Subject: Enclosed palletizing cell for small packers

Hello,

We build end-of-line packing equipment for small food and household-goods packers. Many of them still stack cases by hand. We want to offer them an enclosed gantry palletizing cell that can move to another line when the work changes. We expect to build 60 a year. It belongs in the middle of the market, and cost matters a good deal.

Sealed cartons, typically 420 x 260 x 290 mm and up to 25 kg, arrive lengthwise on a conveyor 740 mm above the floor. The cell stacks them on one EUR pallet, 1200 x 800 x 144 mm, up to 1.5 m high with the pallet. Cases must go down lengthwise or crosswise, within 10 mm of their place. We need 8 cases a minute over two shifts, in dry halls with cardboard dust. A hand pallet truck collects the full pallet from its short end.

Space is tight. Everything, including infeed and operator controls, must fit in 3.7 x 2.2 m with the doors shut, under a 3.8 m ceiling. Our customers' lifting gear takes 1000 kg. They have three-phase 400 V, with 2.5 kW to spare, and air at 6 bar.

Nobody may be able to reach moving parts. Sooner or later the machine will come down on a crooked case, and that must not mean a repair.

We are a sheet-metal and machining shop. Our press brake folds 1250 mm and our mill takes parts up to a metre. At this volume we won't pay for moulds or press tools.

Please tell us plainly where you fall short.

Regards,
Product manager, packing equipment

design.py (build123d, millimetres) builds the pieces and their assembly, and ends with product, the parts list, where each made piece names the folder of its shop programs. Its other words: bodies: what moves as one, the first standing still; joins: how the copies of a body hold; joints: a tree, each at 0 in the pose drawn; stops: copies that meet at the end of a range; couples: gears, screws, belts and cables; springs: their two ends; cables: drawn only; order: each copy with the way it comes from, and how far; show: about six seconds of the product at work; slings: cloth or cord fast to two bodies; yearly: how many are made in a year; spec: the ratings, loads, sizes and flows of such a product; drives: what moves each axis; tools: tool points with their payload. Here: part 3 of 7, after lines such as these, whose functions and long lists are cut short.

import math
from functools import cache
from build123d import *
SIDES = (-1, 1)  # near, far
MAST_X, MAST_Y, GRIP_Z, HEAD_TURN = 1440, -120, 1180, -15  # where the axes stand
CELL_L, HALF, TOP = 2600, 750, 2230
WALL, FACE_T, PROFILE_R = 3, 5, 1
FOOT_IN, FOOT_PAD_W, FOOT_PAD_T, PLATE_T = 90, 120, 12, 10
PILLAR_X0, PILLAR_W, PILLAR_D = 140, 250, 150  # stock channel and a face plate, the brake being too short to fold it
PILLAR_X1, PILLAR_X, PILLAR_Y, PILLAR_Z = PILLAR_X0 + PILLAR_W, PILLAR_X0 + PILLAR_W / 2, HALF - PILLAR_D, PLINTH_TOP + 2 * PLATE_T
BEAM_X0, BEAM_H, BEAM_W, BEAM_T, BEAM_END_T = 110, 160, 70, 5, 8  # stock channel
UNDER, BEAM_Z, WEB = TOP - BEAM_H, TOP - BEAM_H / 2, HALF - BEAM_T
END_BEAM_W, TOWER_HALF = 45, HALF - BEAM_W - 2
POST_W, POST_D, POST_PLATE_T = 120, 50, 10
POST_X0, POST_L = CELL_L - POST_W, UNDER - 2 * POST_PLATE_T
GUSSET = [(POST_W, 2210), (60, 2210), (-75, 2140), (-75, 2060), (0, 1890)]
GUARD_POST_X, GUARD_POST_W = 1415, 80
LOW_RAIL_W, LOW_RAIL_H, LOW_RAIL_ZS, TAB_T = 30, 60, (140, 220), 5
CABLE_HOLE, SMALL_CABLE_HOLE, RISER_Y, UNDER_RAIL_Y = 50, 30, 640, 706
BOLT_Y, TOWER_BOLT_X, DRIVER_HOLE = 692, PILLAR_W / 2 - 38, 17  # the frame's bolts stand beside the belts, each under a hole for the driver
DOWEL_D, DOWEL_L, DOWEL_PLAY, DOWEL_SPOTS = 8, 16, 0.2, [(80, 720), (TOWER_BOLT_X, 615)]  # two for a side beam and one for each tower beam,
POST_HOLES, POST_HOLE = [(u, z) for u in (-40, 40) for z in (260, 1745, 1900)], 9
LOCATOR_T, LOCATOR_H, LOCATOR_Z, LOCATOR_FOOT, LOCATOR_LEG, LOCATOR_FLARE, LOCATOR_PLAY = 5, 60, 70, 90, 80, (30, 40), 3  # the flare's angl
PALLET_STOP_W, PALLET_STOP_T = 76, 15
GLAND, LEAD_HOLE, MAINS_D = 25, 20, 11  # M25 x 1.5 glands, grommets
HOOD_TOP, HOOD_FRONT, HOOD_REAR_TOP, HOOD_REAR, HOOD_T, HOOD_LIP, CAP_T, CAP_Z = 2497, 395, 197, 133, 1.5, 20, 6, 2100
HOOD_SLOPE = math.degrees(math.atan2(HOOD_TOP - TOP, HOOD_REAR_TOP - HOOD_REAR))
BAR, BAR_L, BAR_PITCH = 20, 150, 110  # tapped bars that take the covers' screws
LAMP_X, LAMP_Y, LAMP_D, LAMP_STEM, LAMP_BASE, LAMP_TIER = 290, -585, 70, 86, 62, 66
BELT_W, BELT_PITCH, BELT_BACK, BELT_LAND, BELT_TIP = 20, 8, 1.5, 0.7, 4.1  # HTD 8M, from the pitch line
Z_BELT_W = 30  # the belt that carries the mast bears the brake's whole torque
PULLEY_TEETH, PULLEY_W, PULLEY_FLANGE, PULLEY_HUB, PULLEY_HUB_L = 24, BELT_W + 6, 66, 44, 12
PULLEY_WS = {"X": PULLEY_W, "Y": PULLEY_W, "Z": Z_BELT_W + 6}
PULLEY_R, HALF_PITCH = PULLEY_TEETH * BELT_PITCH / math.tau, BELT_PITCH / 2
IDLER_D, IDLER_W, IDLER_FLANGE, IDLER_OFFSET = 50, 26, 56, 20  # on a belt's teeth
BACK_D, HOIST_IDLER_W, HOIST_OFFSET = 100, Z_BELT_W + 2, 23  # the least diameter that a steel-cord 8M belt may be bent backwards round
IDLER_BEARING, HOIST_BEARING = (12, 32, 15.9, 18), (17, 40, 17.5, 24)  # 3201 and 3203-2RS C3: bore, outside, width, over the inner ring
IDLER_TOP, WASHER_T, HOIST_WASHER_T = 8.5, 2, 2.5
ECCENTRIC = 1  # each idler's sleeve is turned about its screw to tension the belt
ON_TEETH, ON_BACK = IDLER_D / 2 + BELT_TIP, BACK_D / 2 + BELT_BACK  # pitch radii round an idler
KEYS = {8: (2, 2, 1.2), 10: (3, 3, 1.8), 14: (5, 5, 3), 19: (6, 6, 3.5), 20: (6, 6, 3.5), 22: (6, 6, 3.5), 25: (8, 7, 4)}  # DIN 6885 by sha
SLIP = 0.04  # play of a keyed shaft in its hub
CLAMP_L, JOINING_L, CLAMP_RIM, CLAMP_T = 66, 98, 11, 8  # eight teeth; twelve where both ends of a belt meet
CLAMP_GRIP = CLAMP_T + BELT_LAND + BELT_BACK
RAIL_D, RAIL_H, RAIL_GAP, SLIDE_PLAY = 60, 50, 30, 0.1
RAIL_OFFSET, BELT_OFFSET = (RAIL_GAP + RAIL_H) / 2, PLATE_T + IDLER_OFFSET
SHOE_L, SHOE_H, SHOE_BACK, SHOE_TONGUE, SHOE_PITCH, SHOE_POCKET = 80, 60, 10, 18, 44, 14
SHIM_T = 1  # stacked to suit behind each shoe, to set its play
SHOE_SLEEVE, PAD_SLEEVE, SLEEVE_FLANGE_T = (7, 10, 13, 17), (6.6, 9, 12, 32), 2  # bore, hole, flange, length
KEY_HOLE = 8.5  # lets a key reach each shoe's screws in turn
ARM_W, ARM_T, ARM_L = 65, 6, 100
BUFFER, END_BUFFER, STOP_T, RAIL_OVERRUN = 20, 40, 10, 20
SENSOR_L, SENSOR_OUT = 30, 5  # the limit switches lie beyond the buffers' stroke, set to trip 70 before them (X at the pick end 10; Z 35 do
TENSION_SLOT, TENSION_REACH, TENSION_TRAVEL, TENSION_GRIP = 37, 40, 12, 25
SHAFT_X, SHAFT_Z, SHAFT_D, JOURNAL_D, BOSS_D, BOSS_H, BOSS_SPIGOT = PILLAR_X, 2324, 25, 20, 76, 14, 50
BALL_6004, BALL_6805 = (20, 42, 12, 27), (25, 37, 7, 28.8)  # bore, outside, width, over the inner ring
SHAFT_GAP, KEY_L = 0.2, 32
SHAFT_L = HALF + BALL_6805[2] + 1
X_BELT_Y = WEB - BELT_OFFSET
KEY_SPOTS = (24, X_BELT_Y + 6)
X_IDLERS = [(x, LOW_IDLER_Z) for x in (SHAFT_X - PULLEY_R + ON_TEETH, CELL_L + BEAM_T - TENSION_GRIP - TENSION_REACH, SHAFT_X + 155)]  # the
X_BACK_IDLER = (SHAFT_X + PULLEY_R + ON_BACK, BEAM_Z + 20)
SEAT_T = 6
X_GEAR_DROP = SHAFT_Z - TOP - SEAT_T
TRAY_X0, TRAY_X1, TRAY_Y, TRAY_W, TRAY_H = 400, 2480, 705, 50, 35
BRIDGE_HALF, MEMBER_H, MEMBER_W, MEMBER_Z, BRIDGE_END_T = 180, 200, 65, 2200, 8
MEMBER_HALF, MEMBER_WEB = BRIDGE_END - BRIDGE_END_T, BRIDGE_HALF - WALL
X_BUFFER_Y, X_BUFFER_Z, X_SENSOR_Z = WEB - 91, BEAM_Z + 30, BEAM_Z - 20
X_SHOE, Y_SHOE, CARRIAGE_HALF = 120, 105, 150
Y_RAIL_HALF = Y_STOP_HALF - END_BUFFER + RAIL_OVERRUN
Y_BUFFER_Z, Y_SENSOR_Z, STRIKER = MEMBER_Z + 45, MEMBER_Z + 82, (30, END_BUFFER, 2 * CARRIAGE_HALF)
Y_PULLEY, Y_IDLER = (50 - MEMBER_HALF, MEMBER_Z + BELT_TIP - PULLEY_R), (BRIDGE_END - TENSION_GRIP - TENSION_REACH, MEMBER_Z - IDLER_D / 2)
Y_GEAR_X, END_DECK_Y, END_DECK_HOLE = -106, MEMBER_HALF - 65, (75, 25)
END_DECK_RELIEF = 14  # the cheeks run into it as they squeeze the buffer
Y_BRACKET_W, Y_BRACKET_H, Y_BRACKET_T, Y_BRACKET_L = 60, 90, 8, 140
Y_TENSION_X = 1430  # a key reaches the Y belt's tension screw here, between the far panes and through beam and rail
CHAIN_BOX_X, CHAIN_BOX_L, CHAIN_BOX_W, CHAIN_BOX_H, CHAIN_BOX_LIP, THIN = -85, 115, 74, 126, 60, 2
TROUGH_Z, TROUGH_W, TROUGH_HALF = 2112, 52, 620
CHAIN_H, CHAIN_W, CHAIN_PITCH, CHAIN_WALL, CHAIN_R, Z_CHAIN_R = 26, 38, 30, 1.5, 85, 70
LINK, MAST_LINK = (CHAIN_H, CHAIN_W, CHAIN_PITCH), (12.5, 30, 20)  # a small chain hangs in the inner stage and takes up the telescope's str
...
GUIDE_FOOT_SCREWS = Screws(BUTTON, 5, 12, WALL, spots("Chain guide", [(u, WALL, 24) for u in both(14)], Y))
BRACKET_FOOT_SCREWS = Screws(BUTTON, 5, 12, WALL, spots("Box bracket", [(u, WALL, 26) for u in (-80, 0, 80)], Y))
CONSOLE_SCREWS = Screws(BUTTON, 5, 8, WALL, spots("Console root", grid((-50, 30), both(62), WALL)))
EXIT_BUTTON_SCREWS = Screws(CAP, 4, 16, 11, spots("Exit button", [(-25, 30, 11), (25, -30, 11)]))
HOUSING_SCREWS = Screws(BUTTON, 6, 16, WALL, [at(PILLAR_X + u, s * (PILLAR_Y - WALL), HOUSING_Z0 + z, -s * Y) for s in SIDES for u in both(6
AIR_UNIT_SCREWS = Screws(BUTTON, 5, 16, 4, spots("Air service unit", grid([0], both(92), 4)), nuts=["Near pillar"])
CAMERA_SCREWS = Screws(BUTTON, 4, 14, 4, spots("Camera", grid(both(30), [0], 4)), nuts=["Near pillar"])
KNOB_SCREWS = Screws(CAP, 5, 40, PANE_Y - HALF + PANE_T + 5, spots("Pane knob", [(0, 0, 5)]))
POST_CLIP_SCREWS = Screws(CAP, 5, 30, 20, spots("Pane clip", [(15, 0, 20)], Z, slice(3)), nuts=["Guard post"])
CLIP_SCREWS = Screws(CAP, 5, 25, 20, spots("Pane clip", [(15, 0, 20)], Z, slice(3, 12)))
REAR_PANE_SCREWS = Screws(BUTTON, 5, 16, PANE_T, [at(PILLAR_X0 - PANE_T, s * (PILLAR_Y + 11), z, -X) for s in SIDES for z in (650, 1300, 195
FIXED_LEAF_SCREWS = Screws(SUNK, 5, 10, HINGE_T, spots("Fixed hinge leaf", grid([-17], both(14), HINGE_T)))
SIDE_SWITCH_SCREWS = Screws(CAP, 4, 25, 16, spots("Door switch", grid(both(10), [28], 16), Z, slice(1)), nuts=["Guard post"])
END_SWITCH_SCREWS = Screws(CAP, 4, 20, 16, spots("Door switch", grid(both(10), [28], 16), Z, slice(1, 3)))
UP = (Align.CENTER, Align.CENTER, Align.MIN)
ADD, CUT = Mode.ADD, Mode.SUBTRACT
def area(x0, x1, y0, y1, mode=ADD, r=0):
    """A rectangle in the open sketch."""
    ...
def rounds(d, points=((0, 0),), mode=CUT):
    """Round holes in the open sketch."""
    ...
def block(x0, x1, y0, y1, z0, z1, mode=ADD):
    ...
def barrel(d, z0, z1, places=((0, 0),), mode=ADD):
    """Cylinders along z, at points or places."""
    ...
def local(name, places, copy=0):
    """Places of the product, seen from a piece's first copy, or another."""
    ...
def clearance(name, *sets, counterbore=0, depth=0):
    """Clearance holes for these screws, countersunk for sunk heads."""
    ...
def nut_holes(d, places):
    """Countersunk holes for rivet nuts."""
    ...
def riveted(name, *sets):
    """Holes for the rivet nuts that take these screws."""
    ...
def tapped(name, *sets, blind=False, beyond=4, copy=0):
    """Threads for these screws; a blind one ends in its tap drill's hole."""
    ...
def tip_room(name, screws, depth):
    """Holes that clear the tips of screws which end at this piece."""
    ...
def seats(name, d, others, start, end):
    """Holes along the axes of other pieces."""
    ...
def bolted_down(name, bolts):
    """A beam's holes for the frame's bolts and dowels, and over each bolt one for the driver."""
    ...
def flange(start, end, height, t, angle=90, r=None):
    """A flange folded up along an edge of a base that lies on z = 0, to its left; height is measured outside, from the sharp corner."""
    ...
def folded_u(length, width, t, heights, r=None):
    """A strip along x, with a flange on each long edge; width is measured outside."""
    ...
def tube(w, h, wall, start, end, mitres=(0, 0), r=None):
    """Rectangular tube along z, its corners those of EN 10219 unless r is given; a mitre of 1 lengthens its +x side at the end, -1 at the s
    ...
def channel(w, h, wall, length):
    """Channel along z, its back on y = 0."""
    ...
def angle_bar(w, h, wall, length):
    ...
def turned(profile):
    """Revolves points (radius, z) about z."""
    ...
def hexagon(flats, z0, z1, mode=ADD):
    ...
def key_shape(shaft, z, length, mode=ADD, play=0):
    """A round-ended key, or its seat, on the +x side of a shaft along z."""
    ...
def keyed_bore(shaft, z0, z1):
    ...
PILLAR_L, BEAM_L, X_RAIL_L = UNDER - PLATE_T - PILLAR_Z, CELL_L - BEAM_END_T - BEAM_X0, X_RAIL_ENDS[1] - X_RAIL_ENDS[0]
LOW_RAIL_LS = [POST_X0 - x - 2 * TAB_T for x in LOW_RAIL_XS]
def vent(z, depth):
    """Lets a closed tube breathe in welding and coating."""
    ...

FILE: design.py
def pillar(name):
    with BuildPart() as piece:
        channel(PILLAR_W, PILLAR_D, WALL, PILLAR_L)
        riveted(name, HOUSING_SCREWS, REAR_PANE_SCREWS, TAB_SCREWS, AIR_UNIT_SCREWS, CAMERA_SCREWS)
        barrel(CABLE_HOLE, 0, WALL, [at(0, 0, HOUSING_PORT_Z - PILLAR_Z, Y)], CUT)
        seats(name, GLAND + 0.5, "Mains gland", -WALL, 0)
        seats(name, LEAD_HOLE, "Grommet", -WALL, 0)
        seats(name, 12, "Camera", -WALL, 0)  # its plug
    return piece.part


def make_near_pillar():
    return pillar("Near pillar")


def make_far_pillar():
    return pillar("Far pillar")


def pillar_face(name, windows):
    with BuildPart() as piece:
        with BuildSketch():
            area(-PILLAR_W / 2, PILLAR_W / 2, 0, PILLAR_L)
            for x0, x1, z0, z1 in windows:  # behind the covers
                area(x0 - PILLAR_X, x1 - PILLAR_X, z0 - PILLAR_Z, z1 - PILLAR_Z, CUT, 10)
        extrude(amount=FACE_T)
        seats(name, 5, "Standoff", -FACE_T, 0)
        seats(name, SMALL_CABLE_HOLE, "Console root", -FACE_T, 0)
        tapped(name, CONSOLE_SCREWS, FIXED_LEAF_SCREWS, CLIP_SCREWS)
    return piece.part


def make_near_pillar_face():
    return pillar_face("Near pillar face", [(180, 330, 755, 945), (205, 300, 965, 1190), (185, 305, 300, 620), (185, 305, 1720, 1980)])


def make_far_pillar_face():
    return pillar_face("Far pillar face", [(185, 305, 300, 900), (185, 305, 1350, 1980)])


def make_pillar_head():
    with BuildPart() as piece:
        with BuildSketch():
            area(-PILLAR_W / 2, PILLAR_W / 2, 0, PILLAR_D + FACE_T)
            rounds(CABLE_HOLE, [(0, RISER_Y - PILLAR_Y)])
        extrude(amount=PLATE_T)
        tapped("Pillar head", BEAM_BOLTS, TOWER_BOLTS)
        seats("Pillar head", DOWEL_D, "Dowel", 0, PLATE_T)
    return piece.part


def make_dowel():
    with BuildPart() as piece:
        barrel(DOWEL_D, 0, DOWEL_L)
        chamfer(piece.edges().filter_by(GeomType.CIRCLE), 0.8)
    return piece.part


def side_beam(name):
    with BuildPart() as piece:
        channel(BEAM_H, BEAM_W, BEAM_T, BEAM_L)
        bolted_down(name, BEAM_BOLTS)
        clearance(name, CAP_SCREWS)
        tapped(name, X_RAIL_SCREWS, TRAY_SCREWS, GUARD_POST_SCREWS, X_SLIDE_SCREWS, X_CHAIN_FIXED, KNOB_SCREWS, beyond=1)
        riveted(name, GUSSET_SCREWS)
        barrel(KEY_HOLE, 0, BEAM_T, [at(0, 0, GUARD_POST_X - BEAM_X0, Y)], CUT)
        barrel(KEY_HOLE, 0, BEAM_T, local(name, [at(Y_TENSION_X, WEB, Y_IDLER[1], Y)]), CUT)
        barrel(28, -BEAM_T, 0, local(name, [at(SHAFT_X + k * (PULLEY_R - 1), s * X_BELT_Y, TOP) for k in SIDES for s in SIDES]), CUT)  # the belt's way
        seats(name, 14, "Post head", POST_PLATE_T, POST_PLATE_T + BEAM_T)
    return piece.part


def make_near_beam():
    return side_beam("Near beam")


def make_far_beam():
    return side_beam("Far beam")


def make_beam_end():
    with BuildPart() as piece:
        block(-BEAM_W, 0, -BEAM_H / 2, BEAM_H / 2, 0, BEAM_END_T)
        tapped("Beam end", END_BEAM_SCREWS)
        clearance("Beam end", TENSION_SCREWS)
    return piece.part


def make_beam_cap():
    with BuildPart() as piece:  # keeps fingers out of the belt
        Box(BEAM_W - BEAM_T, BEAM_H - 2 * BEAM_T, WALL, align=UP)
    return piece.part


def make_x_stop_plate():
    inside = BEAM_H / 2 - BEAM_T
    with BuildPart() as piece:
        with BuildSketch():
            area(BEAM_T - BEAM_W, 0, -inside, inside)
            area(X_BUFFER_Y - WEB - END_BUFFER / 2 - 3, -50, -40, 55, r=6)
            area(-BELT_OFFSET - 15, 17 - BELT_OFFSET, -BEAM_H, 14, CUT, 4)  # both runs of the belt pass, and the leads under the rail
        extrude(amount=STOP_T)
        seats("X stop plate", 10, "End buffer", -STOP_T, 0)
        seats("X stop plate", 8, "Limit switch", -SENSOR_L, 0)
    return piece.part


def make_tower_beam():
    with BuildPart() as piece:
        channel(BEAM_H, BEAM_W, BEAM_T, 2 * TOWER_HALF)
        bolted_down("Tower beam", TOWER_BOLTS)
        riveted("Tower beam", SEAT_SCREWS)
    return piece.part


def make_end_beam():
    with BuildPart() as piece:
        channel(BEAM_H, END_BEAM_W, BEAM_T, 2 * HALF)
        clearance("End beam", END_BEAM_SCREWS, TENSION_SCREWS)
        tapped("End beam", END_SWITCH_SCREWS)
    return piece.part


def exit_post(name):
    with BuildPart() as piece:
        channel(POST_W, POST_D, WALL, POST_L)
        riveted(name, TAB_SCREWS)
        barrel(POST_HOLE, 0, WALL, [at(u, 0, z - POST_PLATE_T, Y) for u, z in POST_HOLES], CUT)
    return piece.part


def make_near_post():
    return exit_post("Near post")


def make_far_post():
    return exit_post("Far post")

def post_face(name):
    with BuildPart() as piece:
        with BuildSketch():
            Polygon((0, 0), (POST_W, 0), *GUSSET, align=None)
        extrude(amount=FACE_T)
        clearance(name, GUSSET_SCREWS)
        tapped(name, FIXED_LEAF_SCREWS, CLIP_SCREWS, EXIT_BUTTON_SCREWS)
        tip_room(name, X_SLIDE_SCREWS, 2 * FACE_T)
        seats(name, LEAD_HOLE, "Grommet", -FACE_T, 0)
    return piece.part


def make_near_post_face():
    return post_face("Near post face")


def make_far_post_face():
    return post_face("Far post face")


def make_post_head():
    with BuildPart() as piece:
        with BuildSketch():
            area(-POST_W / 2, POST_W / 2, BOLT_Y - 14 - HALF + POST_D / 2, POST_D / 2)
            rounds(14)  # the exit button's lead
        extrude(amount=POST_PLATE_T)
        tapped("Post head", BEAM_BOLTS)
    return piece.part


def foot_plate(post):
    with BuildPart() as piece:
        with BuildSketch():
            RectangleRounded(post + 80, POST_D + 20, 6)
            rounds(13.5, [(u, 0) for u in both(post / 2 + 22)])  # M12 floor anchors
        extrude(amount=POST_PLATE_T)
    return piece.part


def make_post_foot():
    return foot_plate(POST_W)


def make_guard_post_foot():
    return foot_plate(GUARD_POST_W)


def make_guard_post():
    with BuildPart() as piece:
        tube(GUARD_POST_W, POST_D, WALL, 0, POST_L)
        riveted("Guard post", TAB_SCREWS, POST_CLIP_SCREWS, SIDE_SWITCH_SCREWS)
    return piece.part


def make_guard_post_head():
    with BuildPart() as piece:
        with BuildSketch():
            RectangleRounded(GUARD_POST_W + 60, POST_D, 5)
        extrude(amount=POST_PLATE_T)
        clearance("Guard post head", GUARD_POST_SCREWS)
    return piece.part


def low_rail(length):
    with BuildPart() as piece:
        tube(LOW_RAIL_W, LOW_RAIL_H, WALL, 0, length)
        vent(length / 2, LOW_RAIL_H)
    return piece.part


def make_near_low_rail():
    return low_rail(LOW_RAIL_LS[0])


def make_far_low_rail():
    return low_rail(LOW_RAIL_LS[1])


def make_rail_tab():
    with BuildPart() as piece:
        with BuildSketch():
            RectangleRounded(LOW_RAIL_W, 2 * LOW_RAIL_H, 4)
        extrude(amount=TAB_T)
        clearance("Rail tab", TAB_SCREWS)
    return piece.part


def make_pallet_locator():
    angle, width = LOCATOR_FLARE
    middle = LOCATOR_T / 2
    with BuildPart() as piece:
        with BuildSketch(Plane.XZ):
            with BuildLine():
                FilletPolyline((LOCATOR_FOOT, middle), (middle, middle), (middle, LOCATOR_LEG), (middle - width, LOCATOR_LEG + width / math.tan(math.radians(angle))), radius=LOCATOR_T + middle)
            trace(line_width=LOCATOR_T)
        extrude(amount=LOCATOR_H / 2, both=True)
        seats("Pallet locator", THREADS[8][1], "Rivet nut M8", 0, LOCATOR_T)
    return piece.part


def make_pallet_stop():
    with BuildPart() as piece:
        with BuildSketch():
            Rectangle(PALLET_STOP_W, LOCATOR_H)
        extrude(amount=PALLET_STOP_T)
        clearance("Pallet stop", LOCATOR_SCREWS)
    return piece.part


# ================================================================ drive parts that the axes share

IDLER_OUTLINE = [(IDLER_FLANGE / 2, -IDLER_W / 2), (IDLER_FLANGE / 2, -11), (IDLER_D / 2, -11), (IDLER_D / 2, 11), (IDLER_FLANGE / 2, 11), (IDLER_FLANGE / 2, IDLER_W / 2)]
SEAT_GRIP, IDLER_GRIP, SEAT_PLAY, LEAD_IN = 0.015, 0.02, 0.01, 0.5  # N7 seats; the idler's ring turns, so it also gets retaining compound, and its C3 play outlasts the 0.008 that the aluminium closes it
SLEEVE_PLAY, TOMMY_HOLE = 0.2, 3.3
SLEEVE_TOP = IDLER_TOP - 0.2  # short, so that the washer nips the inner ring


def idler_bore(bearing, width):
    """The bearing's seat, with a lip to stop on."""
    r, seat, lip = (bearing[1] - IDLER_GRIP) / 2, IDLER_TOP - bearing[2], bearing[1] / 2 - 2.5
    return [(bearing[1] / 2 + LEAD_IN, width / 2), (r, width / 2 - LEAD_IN), (r, seat), (lip, seat), (lip, -width / 2)]


def make_idler():
    with BuildPart() as piece:
        turned(IDLER_OUTLINE + idler_bore(IDLER_BEARING, IDLER_W))
    return piece.part


def plain_idler(bearing, width):
    with BuildPart() as piece:
        turned([(BACK_D / 2, -width / 2), (BACK_D / 2, width / 2), *idler_bore(bearing, width)])
    return piece.part


def make_back_idler():
    return plain_idler(IDLER_BEARING, IDLER_W)


def make_hoist_idler():
    return plain_idler(HOIST_BEARING, HOIST_IDLER_W)


def outer_ring(bearing, z=0):
    with BuildPart() as piece:
        barrel(bearing[1], z, z + bearing[2])
        barrel(bearing[3] + 0.1, z, z + bearing[2], mode=CUT)
        barrel((2 * bearing[1] + bearing[3]) / 3, z, z + 0.3, [(0, 0, 0), (0, 0, bearing[2] - 0.3)], CUT)  # the seals lie a little deep
    return piece.part


def inner_ring(bearing, z=0):
    with BuildPart() as piece:
        barrel(bearing[3], z, z + bearing[2])
        barrel(bearing[0], z, z + bearing[2], mode=CUT)
    return piece.part


def make_idler_outer_ring():
    return outer_ring(IDLER_BEARING, IDLER_TOP - IDLER_BEARING[2])


def make_idler_inner_ring():
    return inner_ring(IDLER_BEARING, IDLER_TOP - IDLER_BEARING[2])


def make_hoist_idler_outer_ring():
    return outer_ring(HOIST_BEARING, IDLER_TOP - HOIST_BEARING[2])


def make_hoist_idler_inner_ring():
    return inner_ring(HOIST_BEARING, IDLER_TOP - HOIST_BEARING[2])


def make_spindle_bearing_outer_ring():
    return outer_ring(BALL_6004)


def make_spindle_bearing_inner_ring():
    return inner_ring(BALL_6004)


def make_shaft_bearing_outer_ring():
    return outer_ring(BALL_6805)


def make_shaft_bearing_inner_ring():
    return inner_ring(BALL_6805)


def sleeve_outline(offset, bearing=IDLER_BEARING):
    foot, collar, journal, seat = bearing[1] / 2 - 4, bearing[3] / 2 - 1, (bearing[0] - SEAT_PLAY) / 2, IDLER_TOP - bearing[2]
    return [(foot, -offset), (foot, seat - 2), (collar, seat - 2), (collar, seat), (journal, seat), (journal, SLEEVE_TOP - LEAD_IN), (journal - LEAD_IN, SLEEVE_TOP)]


def idler_sleeve(offset, bearing=IDLER_BEARING, screw=8, tommy=(IDLER_OFFSET + IDLER_W / 2) / 2):
    with BuildPart() as piece:
        turned([*sleeve_outline(offset, bearing), (0, SLEEVE_TOP), (0, -offset)])
        barrel(screw + SLEEVE_PLAY, -offset, SLEEVE_TOP, [(ECCENTRIC, 0)], CUT)
        barrel(TOMMY_HOLE, 0, bearing[1], [at(0, 0, -tommy, -X)], CUT)  # a pin turns it
    return piece.part


def make_idler_sleeve():
    return idler_sleeve(IDLER_OFFSET)


def make_long_idler_sleeve():
    return idler_sleeve(OUTER_W / 2)


def make_hoist_idler_sleeve():
    return idler_sleeve(HOIST_OFFSET, HOIST_BEARING, 10, (HOIST_OFFSET + HOIST_IDLER_W / 2) / 2)


def washer(bore, outside, thickness):
    with BuildPart() as piece:
        barrel(outside, 0, thickness)
        barrel(bore, 0, thickness, mode=CUT)
    return piece.part


def make_idler_washer():
    return washer(8.4, 24, WASHER_T)


def make_hoist_idler_washer():
    return washer(10.5, 30, HOIST_WASHER_T)


def make_slide_washer():
    return washer(5.3, 15, WASHER_T)


def flanged_outline(sizes):
    _, hole, rim, length = sizes
    return [(rim / 2, length), (rim / 2, length - SLEEVE_FLANGE_T), ((hole - SLIDE_PLAY) / 2, length - SLEEVE_FLANGE_T), ((hole - SLIDE_PLAY) / 2, 0)]


def flanged_sleeve(sizes):
    """Takes a screw's force past the PTFE; its bore is oversize, so that shoe or pad can be set."""
    with BuildPart() as piece:
        turned([*flanged_outline(sizes), (sizes[0] / 2, 0), (sizes[0] / 2, sizes[3])])
    return piece.part


def make_shoe_sleeve():
    return flanged_sleeve(SHOE_SLEEVE)


def make_pad_sleeve():
    return flanged_sleeve(PAD_SLEEVE)


def make_shoe_shim():
    with BuildPart() as piece:
        with BuildSketch():
            RectangleRounded(SHOE_L, SHOE_H, 2)
            rounds(SHOE_SLEEVE[0], [(u, 0) for u in both(SHOE_PITCH / 2)])
        extrude(amount=SHIM_T)
    return piece.part


def make_tension_slide():
    with BuildPart() as piece:
        with BuildSketch():
            area(-30, TENSION_REACH, -TENSION_SLOT - 12, TENSION_SLOT + 12, r=4)
            with Locations(*[(5, v) for v in both(TENSION_SLOT)]):
                SlotCenterToCenter(2 * TENSION_TRAVEL, 7.5, mode=CUT)
        extrude(amount=PLATE_T)
        tapped("Tension slide", IDLER_SCREWS["Idler sleeve"])
        for d, depth in ((6, 2 * TENSION_TRAVEL + 2), (5, 2 * TENSION_TRAVEL + 4)):  # the tension screw's thread
            barrel(d, -depth, 0, [at(TENSION_REACH, 0, PLATE_T / 2, X)], CUT)
    return piece.part


def pulley(axis):
    width = PULLEY_WS[axis]
    land, face = PULLEY_R - BELT_LAND, width / 2 - 2
    with BuildPart() as piece:
        with BuildSketch(Plane.XY.offset(-face)):
            Circle(land)
            with PolarLocations(land, PULLEY_TEETH):
                SlotOverall(2 * (BELT_TIP - BELT_LAND) + 0.6, 5.6, mode=CUT)
        extrude(amount=2 * face)
        barrel(PULLEY_FLANGE, 0, 2, [(0, 0, face), (0, 0, -face - 2)])
        barrel(PULLEY_HUB, width / 2, width / 2 + PULLEY_HUB_L)
        keyed_bore(PULLEY_BORES[axis], -width, width)
        barrel(6, 0, PULLEY_HUB, [at(0, 0, (width + PULLEY_HUB_L) / 2, X)], CUT)
    return piece.part


def make_x_pulley():
    return pulley("X")


def make_y_pulley():
    return pulley("Y")


def make_z_pulley():
    return pulley("Z")


def belt_runs(wheels):
    """The straight runs (start, heading, length) between wheels (x, y, pitch radius); the radius is negative where the belt turns right."""
    runs = []
    for (x0, y0, r0), (x1, y1, r1) in zip(wheels, wheels[1:]):
        apart = math.hypot(x1 - x0, y1 - y0)
        heading = math.atan2(y1 - y0, x1 - x0) - math.asin((r1 - r0) / apart)
        runs.append(((x0 + r0 * math.sin(heading), y0 - r0 * math.cos(heading)), heading, math.sqrt(apart**2 - (r1 - r0) ** 2)))
    return runs


def toothed_belt(wheels, meshed, closed=True, width=BELT_W):
    """A belt along its pitch line, teeth to the left; a tooth lies at each of the meshed points."""
    wheels = wheels + wheels[:1] * closed
    runs, stretches = belt_runs(wheels), []
    for k, (start, heading, length) in enumerate(runs):
        stretches.append((start, heading, 0, length))
        if r := wheels[k + 1][2]:
            turn = (runs[(k + 1) % len(runs)][1] - heading) * math.copysign(1, r) % math.tau
            stretches.append((wheels[k + 1][:2], heading, r, turn * abs(r)))

    def point(s, left):
        for origin, heading, r, length in stretches:
            if s <= length + 1e-6:
                break
            s -= length
        if r:
            return (origin[0] + (r - left) * math.sin(heading + s / r), origin[1] - (r - left) * math.cos(heading + s / r))
        return (origin[0] + s * math.cos(heading) - left * math.sin(heading), origin[1] + s * math.sin(heading) + left * math.cos(heading))

    total = sum(s[3] for s in stretches)
    marks = sorted(min((k / 4 for k in range(int(4 * total))), key=lambda s: math.dist(point(s, 0), p)) for p in meshed)
    marks += [marks[0] + total] * closed
    centres = [a + (b - a) * k / count for a, b in zip(marks, marks[1:]) for count in [round((b - a) / BELT_PITCH)] for k in range(count)] + marks[-1:] * (not closed)
    teeth = [point((s + u) % total, left) for s in centres for u, left in ((-2.4, BELT_LAND), (-1, BELT_TIP), (1, BELT_TIP), (2.4, BELT_LAND))]
    with BuildPart() as piece:
        with BuildLine(mode=Mode.PRIVATE) as back:
            s = 0
            for *_, r, length in stretches:
                ends = [point(s + f * length, -BELT_BACK) for f in (0, 0.5, 1)]
                ThreePointArc(*ends) if r else Line(ends[0], ends[2])
                s += length
        if closed:
            outline = Face(back.wire(), [Wire.make_polygon(teeth)])
        else:
            outline = Face(Wire([*back.edges(), *Wire.make_polygon([point(0, -BELT_BACK), *teeth, point(total, -BELT_BACK)], close=False).edges()]))
        extrude(outline.moved(Pos(0, 0, -width / 2)), width, dir=Z, clean=False)
    return piece.part


def make_x_belt():
    path = [(SHAFT_X, SHAFT_Z, PULLEY_R), *[(*idler, ON_TEETH) for idler in X_IDLERS], (*X_BACK_IDLER, -ON_BACK)]
    return toothed_belt([(x - SHAFT_X, z - SHAFT_Z, r) for x, z, r in path], [(0, PULLEY_R), (MAST_X + HALF_PITCH - SHAFT_X, BEAM_Z + BELT_TIP - SHAFT_Z)])


def make_y_belt():
    return toothed_belt([(0, 0, PULLEY_R), (Y_IDLER[0] - Y_PULLEY[0], Y_IDLER[1] - Y_PULLEY[1], ON_TEETH)], [(-PULLEY_R, 0), (MAST_Y + HALF_PITCH - Y_PULLEY[0], PULLEY_R)])


def make_z_belt():
    path = [(Z_BELT_X, Z_CLAMP_ZS[0] - CLAMP_L / 2, 0), (*Z_IDLERS[0], -ON_BACK), (*Z_PULLEY, PULLEY_R), (*Z_IDLERS[1], -ON_BACK), (Z_BELT_X, OUTER_Z1, 0)]
    ends = [(Z_BELT_X - Z_PULLEY[0], z + 7 * s * HALF_PITCH - Z_PULLEY[1]) for s, z in zip(SIDES, Z_CLAMP_ZS)]
    return toothed_belt([(x - Z_PULLEY[0], z - Z_PULLEY[1], r) for x, z, r in path], [(PULLEY_R, 0), *ends], closed=False, width=Z_BELT_W)


def make_doubling_belt():
    return toothed_belt([(0, z - LOOP_ZS[0], ON_TEETH) for z in LOOP_ZS], [(s * ON_TEETH, z + HALF_PITCH - LOOP_ZS[0]) for s, z in zip(SIDES, (INNER_CLAMP_Z, ANCHOR_Z))])


def clamp_plate(name, length, screws, belt=BELT_W):
    half, groove = belt / 2 + CLAMP_RIM, belt / 2 + 0.5
    with BuildPart() as piece:
        block(-length / 2, length / 2, -half, half, 0, CLAMP_T)
        with BuildSketch(Plane.XZ):
            with Locations((0, CLAMP_T)), GridLocations(BELT_PITCH, 1, length // BELT_PITCH, 1):
                SlotOverall(2 * (BELT_TIP - BELT_LAND) + 0.4, 5.6, rotation=90)
        extrude(amount=groove, both=True, mode=CUT)
        for s in SIDES:  # rims take the screws' force, so that the belt isn't crushed
            block(-length / 2, length / 2, *sorted((s * groove, s * half)), CLAMP_T, CLAMP_GRIP)
        clearance(name, screws)
    return piece.part


def make_belt_clamp():
    return clamp_plate("Belt clamp", CLAMP_L, INNER_CLAMP_SCREWS)


def make_wide_belt_clamp():
    return clamp_plate("Wide belt clamp", CLAMP_L, Z_CLAMP_SCREWS, Z_BELT_W)


def make_joining_clamp():
    return clamp_plate("Joining clamp", JOINING_L, CLAMP_SCREWS)


def make_belt_arm():
    with BuildPart() as piece:
        angle_bar(ARM_W, ARM_W, ARM_T, ARM_L)
        tapped("Belt arm", X_ARM_SCREWS, CLAMP_SCREWS)
    return piece.part


def make_slide_shoe():
    with BuildPart() as piece:
        block(-SHOE_L / 2, SHOE_L / 2, -SHOE_H / 2, SHOE_H / 2, 0, SHOE_BACK - SLIDE_PLAY)
        block(-SHOE_L / 2, SHOE_L / 2, SLIDE_PLAY - RAIL_GAP / 2, RAIL_GAP / 2 - SLIDE_PLAY, 0, SHOE_BACK + SHOE_TONGUE)
        seats("Slide shoe", SHOE_SLEEVE[1], "Shoe sleeve", 0, SHOE_SLEEVE[3])
        seats("Slide shoe", SHOE_POCKET, "Shoe sleeve", SHOE_SLEEVE[3] - SLEEVE_FLANGE_T, SHOE_BACK + SHOE_TONGUE)
    return piece.part


def make_x_rail():
    with BuildPart() as piece:
        tube(RAIL_D, RAIL_H, WALL, 0, X_RAIL_L, r=PROFILE_R)
        clearance("X rail", X_RAIL_SCREWS)
        barrel(11, 0, RAIL_D, local("X rail", X_RAIL_SCREWS.spots), CUT)  # each screw goes in through the front wall
        barrel(KEY_HOLE, -RAIL_D / 2, RAIL_D / 2, local("X rail", [at(Y_TENSION_X, WEB - RAIL_D / 2, Y_IDLER[1], Y)], 3), CUT)
    return piece.part


def make_y_rail():
    with BuildPart() as piece:
        tube(RAIL_D, RAIL_H, WALL, 0, 2 * Y_RAIL_HALF, r=PROFILE_R)
        riveted("Y rail", Y_RAIL_SCREWS)
    return piece.part


def buffer(size, stud, length):
    with BuildPart() as piece:
        barrel(size, 0, size)
        fillet(piece.edges().sort_by(Axis.Z)[-1], size / 10)
        barrel(stud, -length, 0)
    return piece.part


def make_buffer():
    return buffer(BUFFER, 6, PLATE_T)


def make_end_buffer():
    return buffer(END_BUFFER, 10, STOP_T)


def barrel_switch():
    with BuildPart() as piece:
        barrel(8, -SENSOR_L, 0)
        chamfer(piece.edges().filter_by(GeomType.CIRCLE), 0.6)
    return piece.part


def make_limit_switch():
    return barrel_switch()


def make_proximity_switch():
    return barrel_switch()


def lock_nut(d, flats, height=5):
    with BuildPart() as piece:
        hexagon(flats, 0, height)
        barrel(d, 0, height, mode=CUT)
    return piece.part


def make_switch_nut():
    return lock_nut(8, 13, 4)


def servo_motor(servo, rear_sockets=False):
    size, length, pilot, circle, bolt, shaft, _ = servo
    with BuildPart() as piece:
        with BuildSketch():
            RectangleRounded(size, size, size / 16)
            rounds(THREADS[bolt][1], square(circle))
        extrude(amount=-SERVO_FLANGE_T)
        with BuildSketch() as body:
            Rectangle(size, size)
            chamfer(body.vertices(), size - circle / math.sqrt(2) + 1.5 * bolt)
        extrude(amount=-length)
        barrel(pilot, 0, 2.5)
        if rear_sockets:  # power and encoder
            barrel(10, -length - SOCKET_L, -length, [(0, v) for v in both(REAR_SOCKET_Y)])
        else:
            for z in (30, length - 12):  # power and encoder sockets
                block(-size / 6, size / 6, size / 2, size / 2 + SOCKET_L, -z - 9, -z + 9)
        barrel(0.6 * size + 0.4, 19.8 - length, -14.8, mode=CUT)
        barrel(shaft + 0.2, -15, 3, mode=CUT)
    return piece.part


def servo_rotor(servo):
    size, length, *_, shaft, reach = servo
    with BuildPart() as piece:
        barrel(0.6 * size, 20 - length, -15)
        barrel(shaft, -15, reach)
        key_shape(shaft, reach / 2 + 3, reach - 10)
    return piece.part


def gearbox_input(servo, length, wheel=0):
    """The keyed hub that takes the motor's shaft, with the first pinion."""
    with BuildPart() as piece:
        barrel(servo[5] + 10, 5, length)
        if wheel:
            barrel(wheel, 22, 32)
        keyed_bore(servo[5], 5, servo[6] + 0.5)
    return piece.part


def motor_seat(name, motor, length):
    """Pilot, threads and room for the input in a gearbox's motor flange."""
    servo, place = (SERVO_750, SERVO_400, SERVO_750_BRAKE, SERVO_100)[motor], local(name, [MOTORS[motor]])
    barrel(servo[2] + 0.04, 0, 3, place, CUT)
    barrel(servo[5] + 7, 0, 5, place, CUT)
    barrel(servo[5] + 10.2, 4.9, length + 0.1, place, CUT)
    tapped(name, MOTOR_SCREWS[motor], blind=True)


def planetary(name, sizes, motor, screws, head=None):
    size, length, pilot, _, _, shaft, _ = sizes
    with BuildPart() as piece:
        barrel(size, -length, 0)
        with BuildSketch(Plane.XY.offset(-length)):
            RectangleRounded(size, size, size / 16)
        extrude(amount=22)
        if head:
            barrel(head[0], -head[1], 0)
        nose = head[2] if head else 3
        barrel(pilot, 0, nose)
        barrel(0.6 * size + 0.2, -25.1, -14.9, mode=CUT)
        barrel(shaft + 0.1, -15, nose, mode=CUT)
        motor_seat(name, motor, length - 25.1)
        tapped(name, screws, blind=True)
    return piece.part


def planetary_output(sizes, key):
    with BuildPart() as piece:
        barrel(0.6 * sizes[0], -25, -15)
        barrel(sizes[5] - SLIP, -15, sizes[6])
        key_shape(sizes[5], sizes[6] - 2 - key / 2, key, play=SLIP)
    return piece.part


def energy_chain(radius, runs, link=LINK, packing=0):
    """Links of one chain: the fixed run at -y, the moving run at +y, the bend on +x. packing: the end links' feet, if they have any."""
    height, width, pitch = link
    turns = round(math.pi * radius / pitch)
    straight = [[Location((pitch * (k + 0.5) - run, s * radius, 0), (0, 0, 90 + 90 * s)) for k in range(int(run // pitch))] for s, run in zip(SIDES, runs)]
    links = [*straight[0], *[Rot(0, 0, 180 * (k + 0.5) / turns) * Pos(0, -radius, 0) for k in range(turns)], *straight[1]]
    floors = [s[0] * at(0, -height / 2, 0, Y) for s in straight]
    with BuildPart() as piece:
        for wall, mode in ((0, ADD), (CHAIN_WALL, CUT)):
            with BuildSketch():
                Circle(radius + height / 2 - wall)
                Circle(radius - height / 2 + wall, mode=CUT)
                area(-2 * radius, 0, -2 * radius, 2 * radius, CUT)
                for s, run in zip(SIDES, runs):
                    area(-run, 0, s * radius - height / 2 + wall, s * radius + height / 2 - wall)
            extrude(amount=width / 2 - wall, both=True, mode=mode)
        with Locations(*[p * Pos(0, 4 * any(p is s[0] for s in straight), 0) for p in links]):  # gaps between the cross bars; the end links keep their floors
            Box(pitch / 2 + 1, height + 4, width - 2 * CHAIN_WALL - 6, mode=CUT)
        with Locations(*[p * Pos(pitch / 2, height / 2, 0) for p in links]):  # notches between the links
            Box(3, height - 8, width, mode=CUT)
        if packing:
            barrel(pitch - 4, -packing, 0, floors)
        else:
            barrel(11, 0, 0.8, [p * Pos(0, 0, z) for p in links for z in (width / 2, -width / 2 - 0.8)])  # pivots
        barrel(4.5, -packing, CHAIN_WALL, floors, CUT)
    return piece.part


def make_x_chain():
    return energy_chain(CHAIN_R, X_CHAIN_RUNS)


def make_y_chain():
    return energy_chain(CHAIN_R, Y_CHAIN_RUNS)


def make_z_chain():
    return energy_chain(Z_CHAIN_R, Z_CHAIN_RUNS)


def make_mast_chain():
    return energy_chain(MAST_CHAIN_R, MAST_CHAIN_RUNS, MAST_LINK, CHAIN_PACKING)


# ================================================================ X drive and hood

X_WHEEL, X_GEAR_HALF, BOSS_RECESS = 80, 50, 33
BOSS_OUTLINE = [(BOSS_SPIGOT / 2 - LEAD_IN, 0), (BOSS_SPIGOT / 2, LEAD_IN), (BOSS_SPIGOT / 2, CAP_T), (BOSS_D / 2, CAP_T), (BOSS_D / 2, CAP_T + BOSS_H - 1), (BOSS_D / 2 - 1, CAP_T + BOSS_H)]
BOSS_BORE = [(0, BALL_6805[2] + 2), (BOSS_RECESS / 2, BALL_6805[2] + 2), (BOSS_RECESS / 2, BALL_6805[2]), ((BALL_6805[1] - SEAT_GRIP) / 2, BALL_6805[2]), ((BALL_6805[1] - SEAT_GRIP) / 2, LEAD_IN), (BALL_6805[1] / 2 + LEAD_IN, 0)]


def make_x_motor():
    return servo_motor(SERVO_750)


def make_x_rotor():
    return servo_rotor(SERVO_750)


def make_x_gearbox():
    with BuildPart() as piece:
        block(-60, 60, -X_GEAR_HALF + 4, X_GEAR_HALF - 4, -X_GEAR_DROP, 55)
        fillet(piece.edges().filter_by(Axis.Y).group_by(Axis.Z)[-1], 25)
        barrel(X_WHEEL + 10, -X_GEAR_HALF, X_GEAR_HALF, [at(0, 0, 0, Y)])
        barrel(X_WHEEL + 0.2, -15.1, 15.1, [at(0, 0, 0, Y)], CUT)
        barrel(40.1, -X_GEAR_HALF, X_GEAR_HALF, [at(0, 0, 0, Y)], CUT)
        motor_seat("X gearbox", 0, X_GEAR_DROP - X_WHEEL / 2 + 2)
        tapped("X gearbox", X_GEAR_SCREWS, blind=True)
    return piece.part


def make_x_gearbox_input():
    return gearbox_input(SERVO_750, X_GEAR_DROP - X_WHEEL / 2 - 0.1)


def make_x_gearbox_output():
    with BuildPart() as piece:
        barrel(40, -X_GEAR_HALF - 2, X_GEAR_HALF + 2)
        barrel(X_WHEEL, -15, 15)
        keyed_bore(SHAFT_D, -X_GEAR_HALF - 2, X_GEAR_HALF + 2)
    return piece.part


def make_gearbox_seat():
    with BuildPart() as piece:
        with BuildSketch():
            RectangleRounded(PILLAR_W - 20, 140, 8)
            RectangleRounded(SERVO_750[0] + 2, SERVO_750[0] + 2, 3, mode=CUT)
        extrude(amount=SEAT_T)
        clearance("Gearbox seat", SEAT_SCREWS, X_GEAR_SCREWS)
    return piece.part


def make_half_shaft():
    with BuildPart() as piece:  # the cross shaft is in two, to fit the machines
        barrel(SHAFT_D, 0, SHAFT_L)
        for z in KEY_SPOTS:
            key_shape(SHAFT_D, z, KEY_L, CUT)
    return piece.part


def parallel_key(shaft, length):
    with BuildPart() as piece:
        with BuildSketch():
            SlotOverall(length, KEYS[shaft][0])
        extrude(amount=KEYS[shaft][1])
    return piece.part


def make_shaft_key():
    return parallel_key(SHAFT_D, KEY_L)


def make_bearing_boss():
    with BuildPart() as piece:
        turned([*BOSS_OUTLINE, (0, CAP_T + BOSS_H), *BOSS_BORE])
        clearance("Bearing boss", BOSS_SCREWS)
    return piece.part


def make_idler_plate():
    with BuildPart() as piece:
        with BuildSketch():
            area(-100, X_IDLERS[2][0] - SHAFT_X + 20, -60, 66, r=8)
        extrude(amount=PLATE_T)
        clearance("Idler plate", CAP_SCREWS)
        tapped("Idler plate", IDLER_SCREWS["Idler sleeve"])
    return piece.part


def make_hood_cap():
    corners = [(HOOD_FRONT + 4, CAP_Z), (HOOD_FRONT + 4, HOOD_TOP + 3), (HOOD_REAR_TOP - 4, HOOD_TOP + 3), (HOOD_REAR - 5, TOP), (HOOD_REAR + 17, CAP_Z)]
    with BuildPart() as piece:
        with BuildSketch() as outline:
            Polygon(*[(x - SHAFT_X, z - SHAFT_Z) for x, z in corners], align=None)
            fillet(outline.vertices(), 6)
            rounds(BOSS_SPIGOT + 0.3)
        extrude(amount=CAP_T)
        tapped("Hood cap", CAP_SCREWS, BOSS_SCREWS)
    return piece.part


def hood_half(name):
    """Top and back of the hood, in two halves because the brake is 1250 long"""
    front, rear, y = 2 * HOOD_T, HOOD_FRONT - HOOD_REAR_TOP - 2 * HOOD_T * math.tan(math.radians(HOOD_SLOPE / 2)), HALF / 2
    with BuildPart() as piece:
        block(front, rear, -y, y, 0, HOOD_T)
        flange((front, y), (front, -y), HOOD_LIP, HOOD_T)
        flange((rear, -y), (rear, y), math.hypot(HOOD_TOP - TOP, HOOD_REAR_TOP - HOOD_REAR) - 2, HOOD_T, HOOD_SLOPE)
        clearance(name, HOOD_SCREWS)
        seats(name, BUTTON_HOLE, "Signal base", -HOOD_T, 0)
    return piece.part


def make_near_hood_half():
    return hood_half("Near hood half")


def make_far_hood_half():
    return hood_half("Far hood half")


def make_hood_front():
    with BuildPart() as piece:
        with BuildSketch():
            area(-HALF, HALF, 5, HOOD_TOP - HOOD_LIP - TOP - 0.5)
            for y in both(TRAY_Y):  # the cables pass into the trays
                area(y - TRAY_W / 2, y + TRAY_W / 2, -10, TRAY_H + 5, CUT, 5)
        extrude(amount=HOOD_T)
        clearance("Hood front", HOOD_SCREWS)
    return piece.part


def make_fixing_bar():
    with BuildPart() as piece:
        block(-BAR / 2, BAR / 2, -BAR / 2, BAR / 2, 0, BAR_L)
        barrel(5, -BAR / 2, BAR / 2, [at(0, 0, z, Y) for z in BAR_ZS], CUT)
    return piece.part


def make_chain_tray():
    with BuildPart() as piece:
        channel(TRAY_W, TRAY_H, WALL, TRAY_X1 - TRAY_X0)
        clearance("Chain tray", TRAY_SCREWS, X_CHAIN_FIXED)
    return piece.part


def make_signal_base():
    r, top = LAMP_D / 2, LAMP_STEM + LAMP_BASE
    with BuildPart() as piece:
        turned([(6, -12), (11, -12), (11, 0), (30, 0), (30, 7), (17, 14), (17, 34), (12.5, 38), (12.5, LAMP_STEM - 6), (r - 4, LAMP_STEM), (r, LAMP_STEM + 4), (r, top), (0, top), (0, LAMP_STEM), (6, LAMP_STEM)])
    return piece.part


def make_signal_nut():
    return lock_nut(22, 27)


def lamp_tier():
    r = LAMP_D / 2
    with BuildPart() as piece:
        turned([(0, 0), (r - 2, 0), (r - 2, 3), (r, 5), (r, LAMP_TIER - 5), (r - 2, LAMP_TIER - 3), (r - 2, LAMP_TIER), (0, LAMP_TIER)])
    return piece.part


def make_blue_lamp():
    return lamp_tier()


def make_green_lamp():
    return lamp_tier()


def make_red_lamp():
    return lamp_tier()


def make_signal_cap():
    with BuildPart() as piece:
        barrel(LAMP_D, 0, 14)
        fillet(piece.edges().sort_by(Axis.Z)[-1], 4)
    return piece.part

# ================================================================ bridge


def member(name):
    with BuildPart() as piece:
        channel(MEMBER_H, MEMBER_W, WALL, 2 * MEMBER_HALF)
        clearance(name, Y_RAIL_SCREWS)
        riveted(name, Y_SLIDE_SCREWS, END_DECK_SCREWS, TROUGH_SCREWS)
        barrel(KEY_HOLE, 0, WALL, [at(0, 0, MEMBER_HALF, Y)], CUT)
    return piece.part


def make_rear_member():
    return member("Rear member")


def make_front_member():
    return member("Front member")


def make_member_end():
    with BuildPart() as piece:
        with BuildSketch():
            area(WALL - MEMBER_W, 0, WALL - MEMBER_H / 2, MEMBER_H / 2 - WALL)
            area(-PLATE_T, 5, Y_IDLER[1] - MEMBER_Z - 5, Y_IDLER[1] - MEMBER_Z + 5, CUT, 3)  # the tension screw passes
        extrude(amount=BRIDGE_END_T)
        tapped("Member end", BRIDGE_SCREWS)
    return piece.part


def make_y_stop_plate():
    with BuildPart() as piece:
        with BuildSketch():
            area(WALL - MEMBER_W, 0, WALL - MEMBER_H / 2, MEMBER_H / 2 - WALL)
            area(CHEEK_X - END_BUFFER - 4 - MEMBER_WEB, -40, Y_BUFFER_Z - END_BUFFER / 2 - 4 - MEMBER_Z, MEMBER_H / 2 - WALL, r=6)
        extrude(amount=STOP_T)
        seats("Y stop plate", 10, "End buffer", -STOP_T, 0)
        seats("Y stop plate", 8, "Limit switch", -SENSOR_L, 0)
    return piece.part


def bridge_end(name):
    with BuildPart() as piece:
        with BuildSketch():
            RectangleRounded(2 * BRIDGE_HALF, MEMBER_H, 4)
            area(CHAIN_BOX_X, CHAIN_BOX_X + CHAIN_BOX_L, 0, CHAIN_BOX_TOP - MEMBER_Z - CHAIN_BOX_LIP + 30, r=6)
        extrude(amount=BRIDGE_END_T)
        clearance(name, BRIDGE_SCREWS, TENSION_SCREWS, X_ARM_SCREWS)
        tapped(name, X_SHOE_SCREWS, CHAIN_BOX_SCREWS, Y_BRACKET_SCREWS)
    return piece.part


def make_near_bridge_end():
    return bridge_end("Near bridge end")


def make_far_bridge_end():
    return bridge_end("Far bridge end")


def make_end_deck():
    with BuildPart() as piece:
        with BuildSketch():
            area(-BRIDGE_HALF, BRIDGE_HALF, -35, 62, r=6)
            area(-CHEEK_X - 6, CHEEK_X + 6, -62, END_DECK_RELIEF - 35, CUT, 4)
            rounds(SMALL_CABLE_HOLE, [(u, END_DECK_HOLE[1]) for u in both(END_DECK_HOLE[0])])
        extrude(amount=WALL)
        clearance("End deck", END_DECK_SCREWS)
    return piece.part


def make_chain_box():
    with BuildPart() as piece:
        folded_u(CHAIN_BOX_L, CHAIN_BOX_W, THIN, (CHAIN_BOX_H, CHAIN_BOX_LIP))
        clearance("Chain box", CHAIN_BOX_SCREWS)
        spot = local("Chain box", X_CHAIN_MOVING.spots)[0].position
        nut_holes(X_CHAIN_MOVING.d, [Pos(u, spot.Y, THIN) for u in both(spot.X)])  # both boxes are alike
    return piece.part


def make_chain_trough():
    with BuildPart() as piece:
        folded_u(2 * TROUGH_HALF, TROUGH_W, THIN, (16, MEMBER_Z + 12 - TROUGH_Z))
        clearance("Chain trough", TROUGH_SCREWS)
        riveted("Chain trough", Y_CHAIN_FIXED)
        barrel(12.5, 0, THIN, local("Chain trough", Y_RAIL_SCREWS.spots), CUT)  # room for the heads of the rail's screws
        barrel(KEY_HOLE, 0, THIN, local("Chain trough", [BRIDGE * at(BRIDGE_HALF, 0, MEMBER_Z, X)]), CUT)
    return piece.part


def make_y_gear_bracket():
    with BuildPart() as piece:
        angle_bar(Y_BRACKET_W, Y_BRACKET_H, Y_BRACKET_T, Y_BRACKET_L)
        clearance("Y gear bracket", Y_BRACKET_SCREWS, Y_GEAR_SCREWS)
        seats("Y gear bracket", PLANETARY_Y[2] + 0.25, "Y gearbox", 0, Y_BRACKET_T)
    return piece.part


def make_y_gearbox():
    return planetary("Y gearbox", PLANETARY_Y, 1, Y_GEAR_SCREWS, Y_GEAR_HEAD)


def make_y_gearbox_input():
    return gearbox_input(SERVO_400, PLANETARY_Y[1] - 25.1)


def make_y_gearbox_output():
    return planetary_output(PLANETARY_Y, 36)


def make_y_motor():
    return servo_motor(SERVO_400)


def make_y_rotor():
    return servo_rotor(SERVO_400)


# ================================================================ carriage

ANCHOR = (45, BAR, 115)
PAD_RELIEF, Z_GEAR_PILOT, Z_GEAR_L, Z_GEAR_CASE, Z_GEAR_BODY, Z_WHEEL = 6, 50, 70, 42, (-50, -15), 94
Z_PINION = 2 * math.hypot(*Z_MOTOR) - Z_WHEEL - 0.2


def mast_window():
    """Lets the mast and the belt on its front through the open sketch."""
    area(-OUTER_W / 2 - 2, OUTER_W / 2 + 2, -OUTER_D / 2 - 2, OUTER_D / 2 + 2, CUT, 3)
    area(0, Z_BELT_X + 6, -Z_BELT_W / 2 - 4, Z_BELT_W / 2 + 4, CUT, 3)


def make_cheek():
    with BuildPart() as piece:
        with BuildSketch():
            foot, top = RING_Z + RING_T - MEMBER_Z, DECK_Z - MEMBER_Z
            Polygon((-125, foot), (125, foot), (125, -110), (CARRIAGE_HALF, -60), (CARRIAGE_HALF, top), (-CARRIAGE_HALF, top), (-CARRIAGE_HALF, -60), (-125, -110), align=None)
            area(-85, 85, -160, -55, CUT, 20)
        extrude(amount=PLATE_T)
        clearance("Cheek", SHELF_SCREWS, Y_ARM_SCREWS)
        tapped("Cheek", Y_SHOE_SCREWS)
        tapped("Cheek", STRIKER_SCREWS, copy=1)
        tapped("Cheek", DECK_SCREWS, RING_SCREWS, blind=True)
    return piece.part


def make_striker_bar():
    with BuildPart() as piece:
        Box(*STRIKER, align=UP)
        clearance("Striker bar", STRIKER_SCREWS)
    return piece.part


def make_deck():
    with BuildPart() as piece:
        with BuildSketch():
            RectangleRounded(2 * DECK_HALF, 2 * CARRIAGE_HALF, 12)
            area(-40, 40, -195, 0, r=10)
            area(0, Y_CHAIN_X + 24, -CARRIAGE_HALF - 5, -105, r=8)
            mast_window()
            area(-14, 14, ANCHOR_Y - 12, ANCHOR_Y + 5, CUT, 3)
            rounds(LEAD_HOLE, [DECK_HOLE])
        extrude(amount=PLATE_T)
        clearance("Deck", DECK_SCREWS, DRIVE_FOOT_SCREWS, Z_STOP_SCREWS)
        tapped("Deck", PAD_SCREWS, SWITCH_BRACKET_SCREWS, GUIDE_FOOT_SCREWS, BRACKET_FOOT_SCREWS, Y_CHAIN_MOVING)
    return piece.part


def make_shelf():
    with BuildPart() as piece:
        with BuildSketch():
            Rectangle(2 * (CHEEK_X - PLATE_T), 250)
            mast_window()
            area(-14, 14, 0, ANCHOR_Y + 3, CUT, 3)
        extrude(amount=PLATE_T)
        clearance("Shelf", ANCHOR_SCREWS)
        tapped("Shelf", PAD_SCREWS)
        tapped("Shelf", SHELF_SCREWS, blind=True)
        seats("Shelf", 6, "Buffer", -PLATE_T, 0)
        seats("Shelf", 8, "Limit switch", -SENSOR_L, 0)
    return piece.part


def make_guard_ring():
    with BuildPart() as piece:
        with BuildSketch():
            Circle(RING_D / 2)
            area(-62, 58, -58, 104, CUT, 8)
        extrude(amount=RING_T)
        clearance("Guard ring", RING_SCREWS)
    return piece.part


def make_corner_pad():
    with BuildPart() as piece:
        with BuildSketch():
            area(-PAD_LAP, PAD - PAD_LAP, -PAD_LAP, PAD - PAD_LAP)
            area(-PAD_LAP, SLIDE_PLAY, -PAD_LAP, SLIDE_PLAY, CUT)
            rounds(PAD_RELIEF, [(SLIDE_PLAY, SLIDE_PLAY)])
            rounds(PAD_SLEEVE[1], PAD_HOLES)
        extrude(amount=PAD_H)
    return piece.part


def make_belt_anchor():
    with BuildPart() as piece:
        Box(*ANCHOR, align=UP)
        tapped("Belt anchor", CLAMP_SCREWS, ANCHOR_SCREWS, blind=True)
    return piece.part


def make_drive_plate():
    back, front, foot, top = -106, 38, DECK_TOP - Z_PULLEY[1], HOIST_SPREAD + 22
    with BuildPart() as piece:
        with BuildSketch() as outline:
            Polygon((back, foot), (0, foot), (front, -45), (front, 45), (-40, top), (back, top), align=None)
            fillet(outline.vertices().filter_by_position(Axis.Y, foot + 1, top), 12)
            rounds(Z_GEAR_PILOT + 0.3)
        extrude(amount=DRIVE_PLATE_T)
        clearance("Drive plate", Z_GEAR_SCREWS)
        tapped("Drive plate", IDLER_SCREWS["Hoist idler sleeve"], DRIVE_PLATE_SCREWS)
    return piece.part


def make_drive_foot():
    with BuildPart() as piece:
        Box(DRIVE_FOOT, DRIVE_FOOT, DRIVE_FOOT_L, align=UP)
        clearance("Drive foot", DRIVE_PLATE_SCREWS)
        tapped("Drive foot", DRIVE_FOOT_SCREWS, blind=True)
    return piece.part


def make_z_gearbox():
    nose = [at(*Z_GEAR_BODY, Z_GEAR_L - 30, X)]
    with BuildPart() as piece:
        with BuildSketch():
            with Locations(Z_GEAR_BODY):
                RectangleRounded(100, 100, 10)
        extrude(amount=Z_GEAR_L)
        barrel(62, 0, 92, nose)
        barrel(74, 86, 98, nose)
        barrel(Z_WHEEL + 6, 0, Z_GEAR_CASE)
        barrel(88, 0, Z_GEAR_CASE, [Z_MOTOR])
        with BuildSketch():
            with Locations(Z_MOTOR):
                RectangleRounded(SERVO_750[0], SERVO_750[0], 5)
        extrude(amount=14)
        barrel(Z_GEAR_PILOT, -4, 0)
        barrel(Z_WHEEL + 0.4, 21.9, 32.1, mode=CUT)
        barrel(Z_PINION + 0.4, 21.9, 32.1, [Z_MOTOR], CUT)
        barrel(JOURNAL_D + 0.1, -4, 22, mode=CUT)
        motor_seat("Z gearbox", 2, Z_GEAR_CASE - 4)
        tapped("Z gearbox", Z_GEAR_SCREWS, blind=True)
    return piece.part


def make_z_gearbox_input():
    return gearbox_input(SERVO_750, Z_GEAR_CASE - 4, Z_PINION)


def make_z_gearbox_output():
    end = DRIVE_PLATE_Y - PULLEY_WS["Z"] / 2 - PULLEY_HUB_L
    with BuildPart() as piece:
        barrel(Z_WHEEL, 22, 32)
        barrel(JOURNAL_D, end, 22)
        key_shape(JOURNAL_D, end + 22, 40)
    return piece.part


def make_z_motor():
    return servo_motor(SERVO_750_BRAKE)


def make_z_rotor():
    return servo_rotor(SERVO_750_BRAKE)


def make_z_stop():
    with BuildPart() as piece:
        barrel(BUFFER, 0, Z_STOP_TOP - DECK_TOP)
        tapped("Z stop", Z_STOP_SCREWS, blind=True)
        for d, depth in ((6, 12), (5, 14)):  # the buffer's thread
            seats("Z stop", d, "Buffer", -depth, 0)
    return piece.part


def make_switch_bracket():
    leg = -SWITCH_BRACKET_X - OUTER_W / 2 - 2
    with BuildPart() as piece:
        folded_u(24, Z_STOP_TOP - DECK_TOP, WALL, (leg, leg))
        clearance("Switch bracket", SWITCH_BRACKET_SCREWS)
        seats("Switch bracket", 8, "Limit switch", -SENSOR_L, 0)
    return piece.part


def upright(half, height, foot, t=WALL):
    """A plate that stands on a foot folded along y = 0."""
    block(-half, half, 2 * t, height, 0, t)
    flange((-half, 2 * t), (half, 2 * t), foot, t)


def make_chain_guide():
    with BuildPart() as piece:
        upright(25, 450, 38)
        clearance("Chain guide", GUIDE_FOOT_SCREWS)
        riveted("Chain guide", Z_CHAIN_FIXED)
    return piece.part
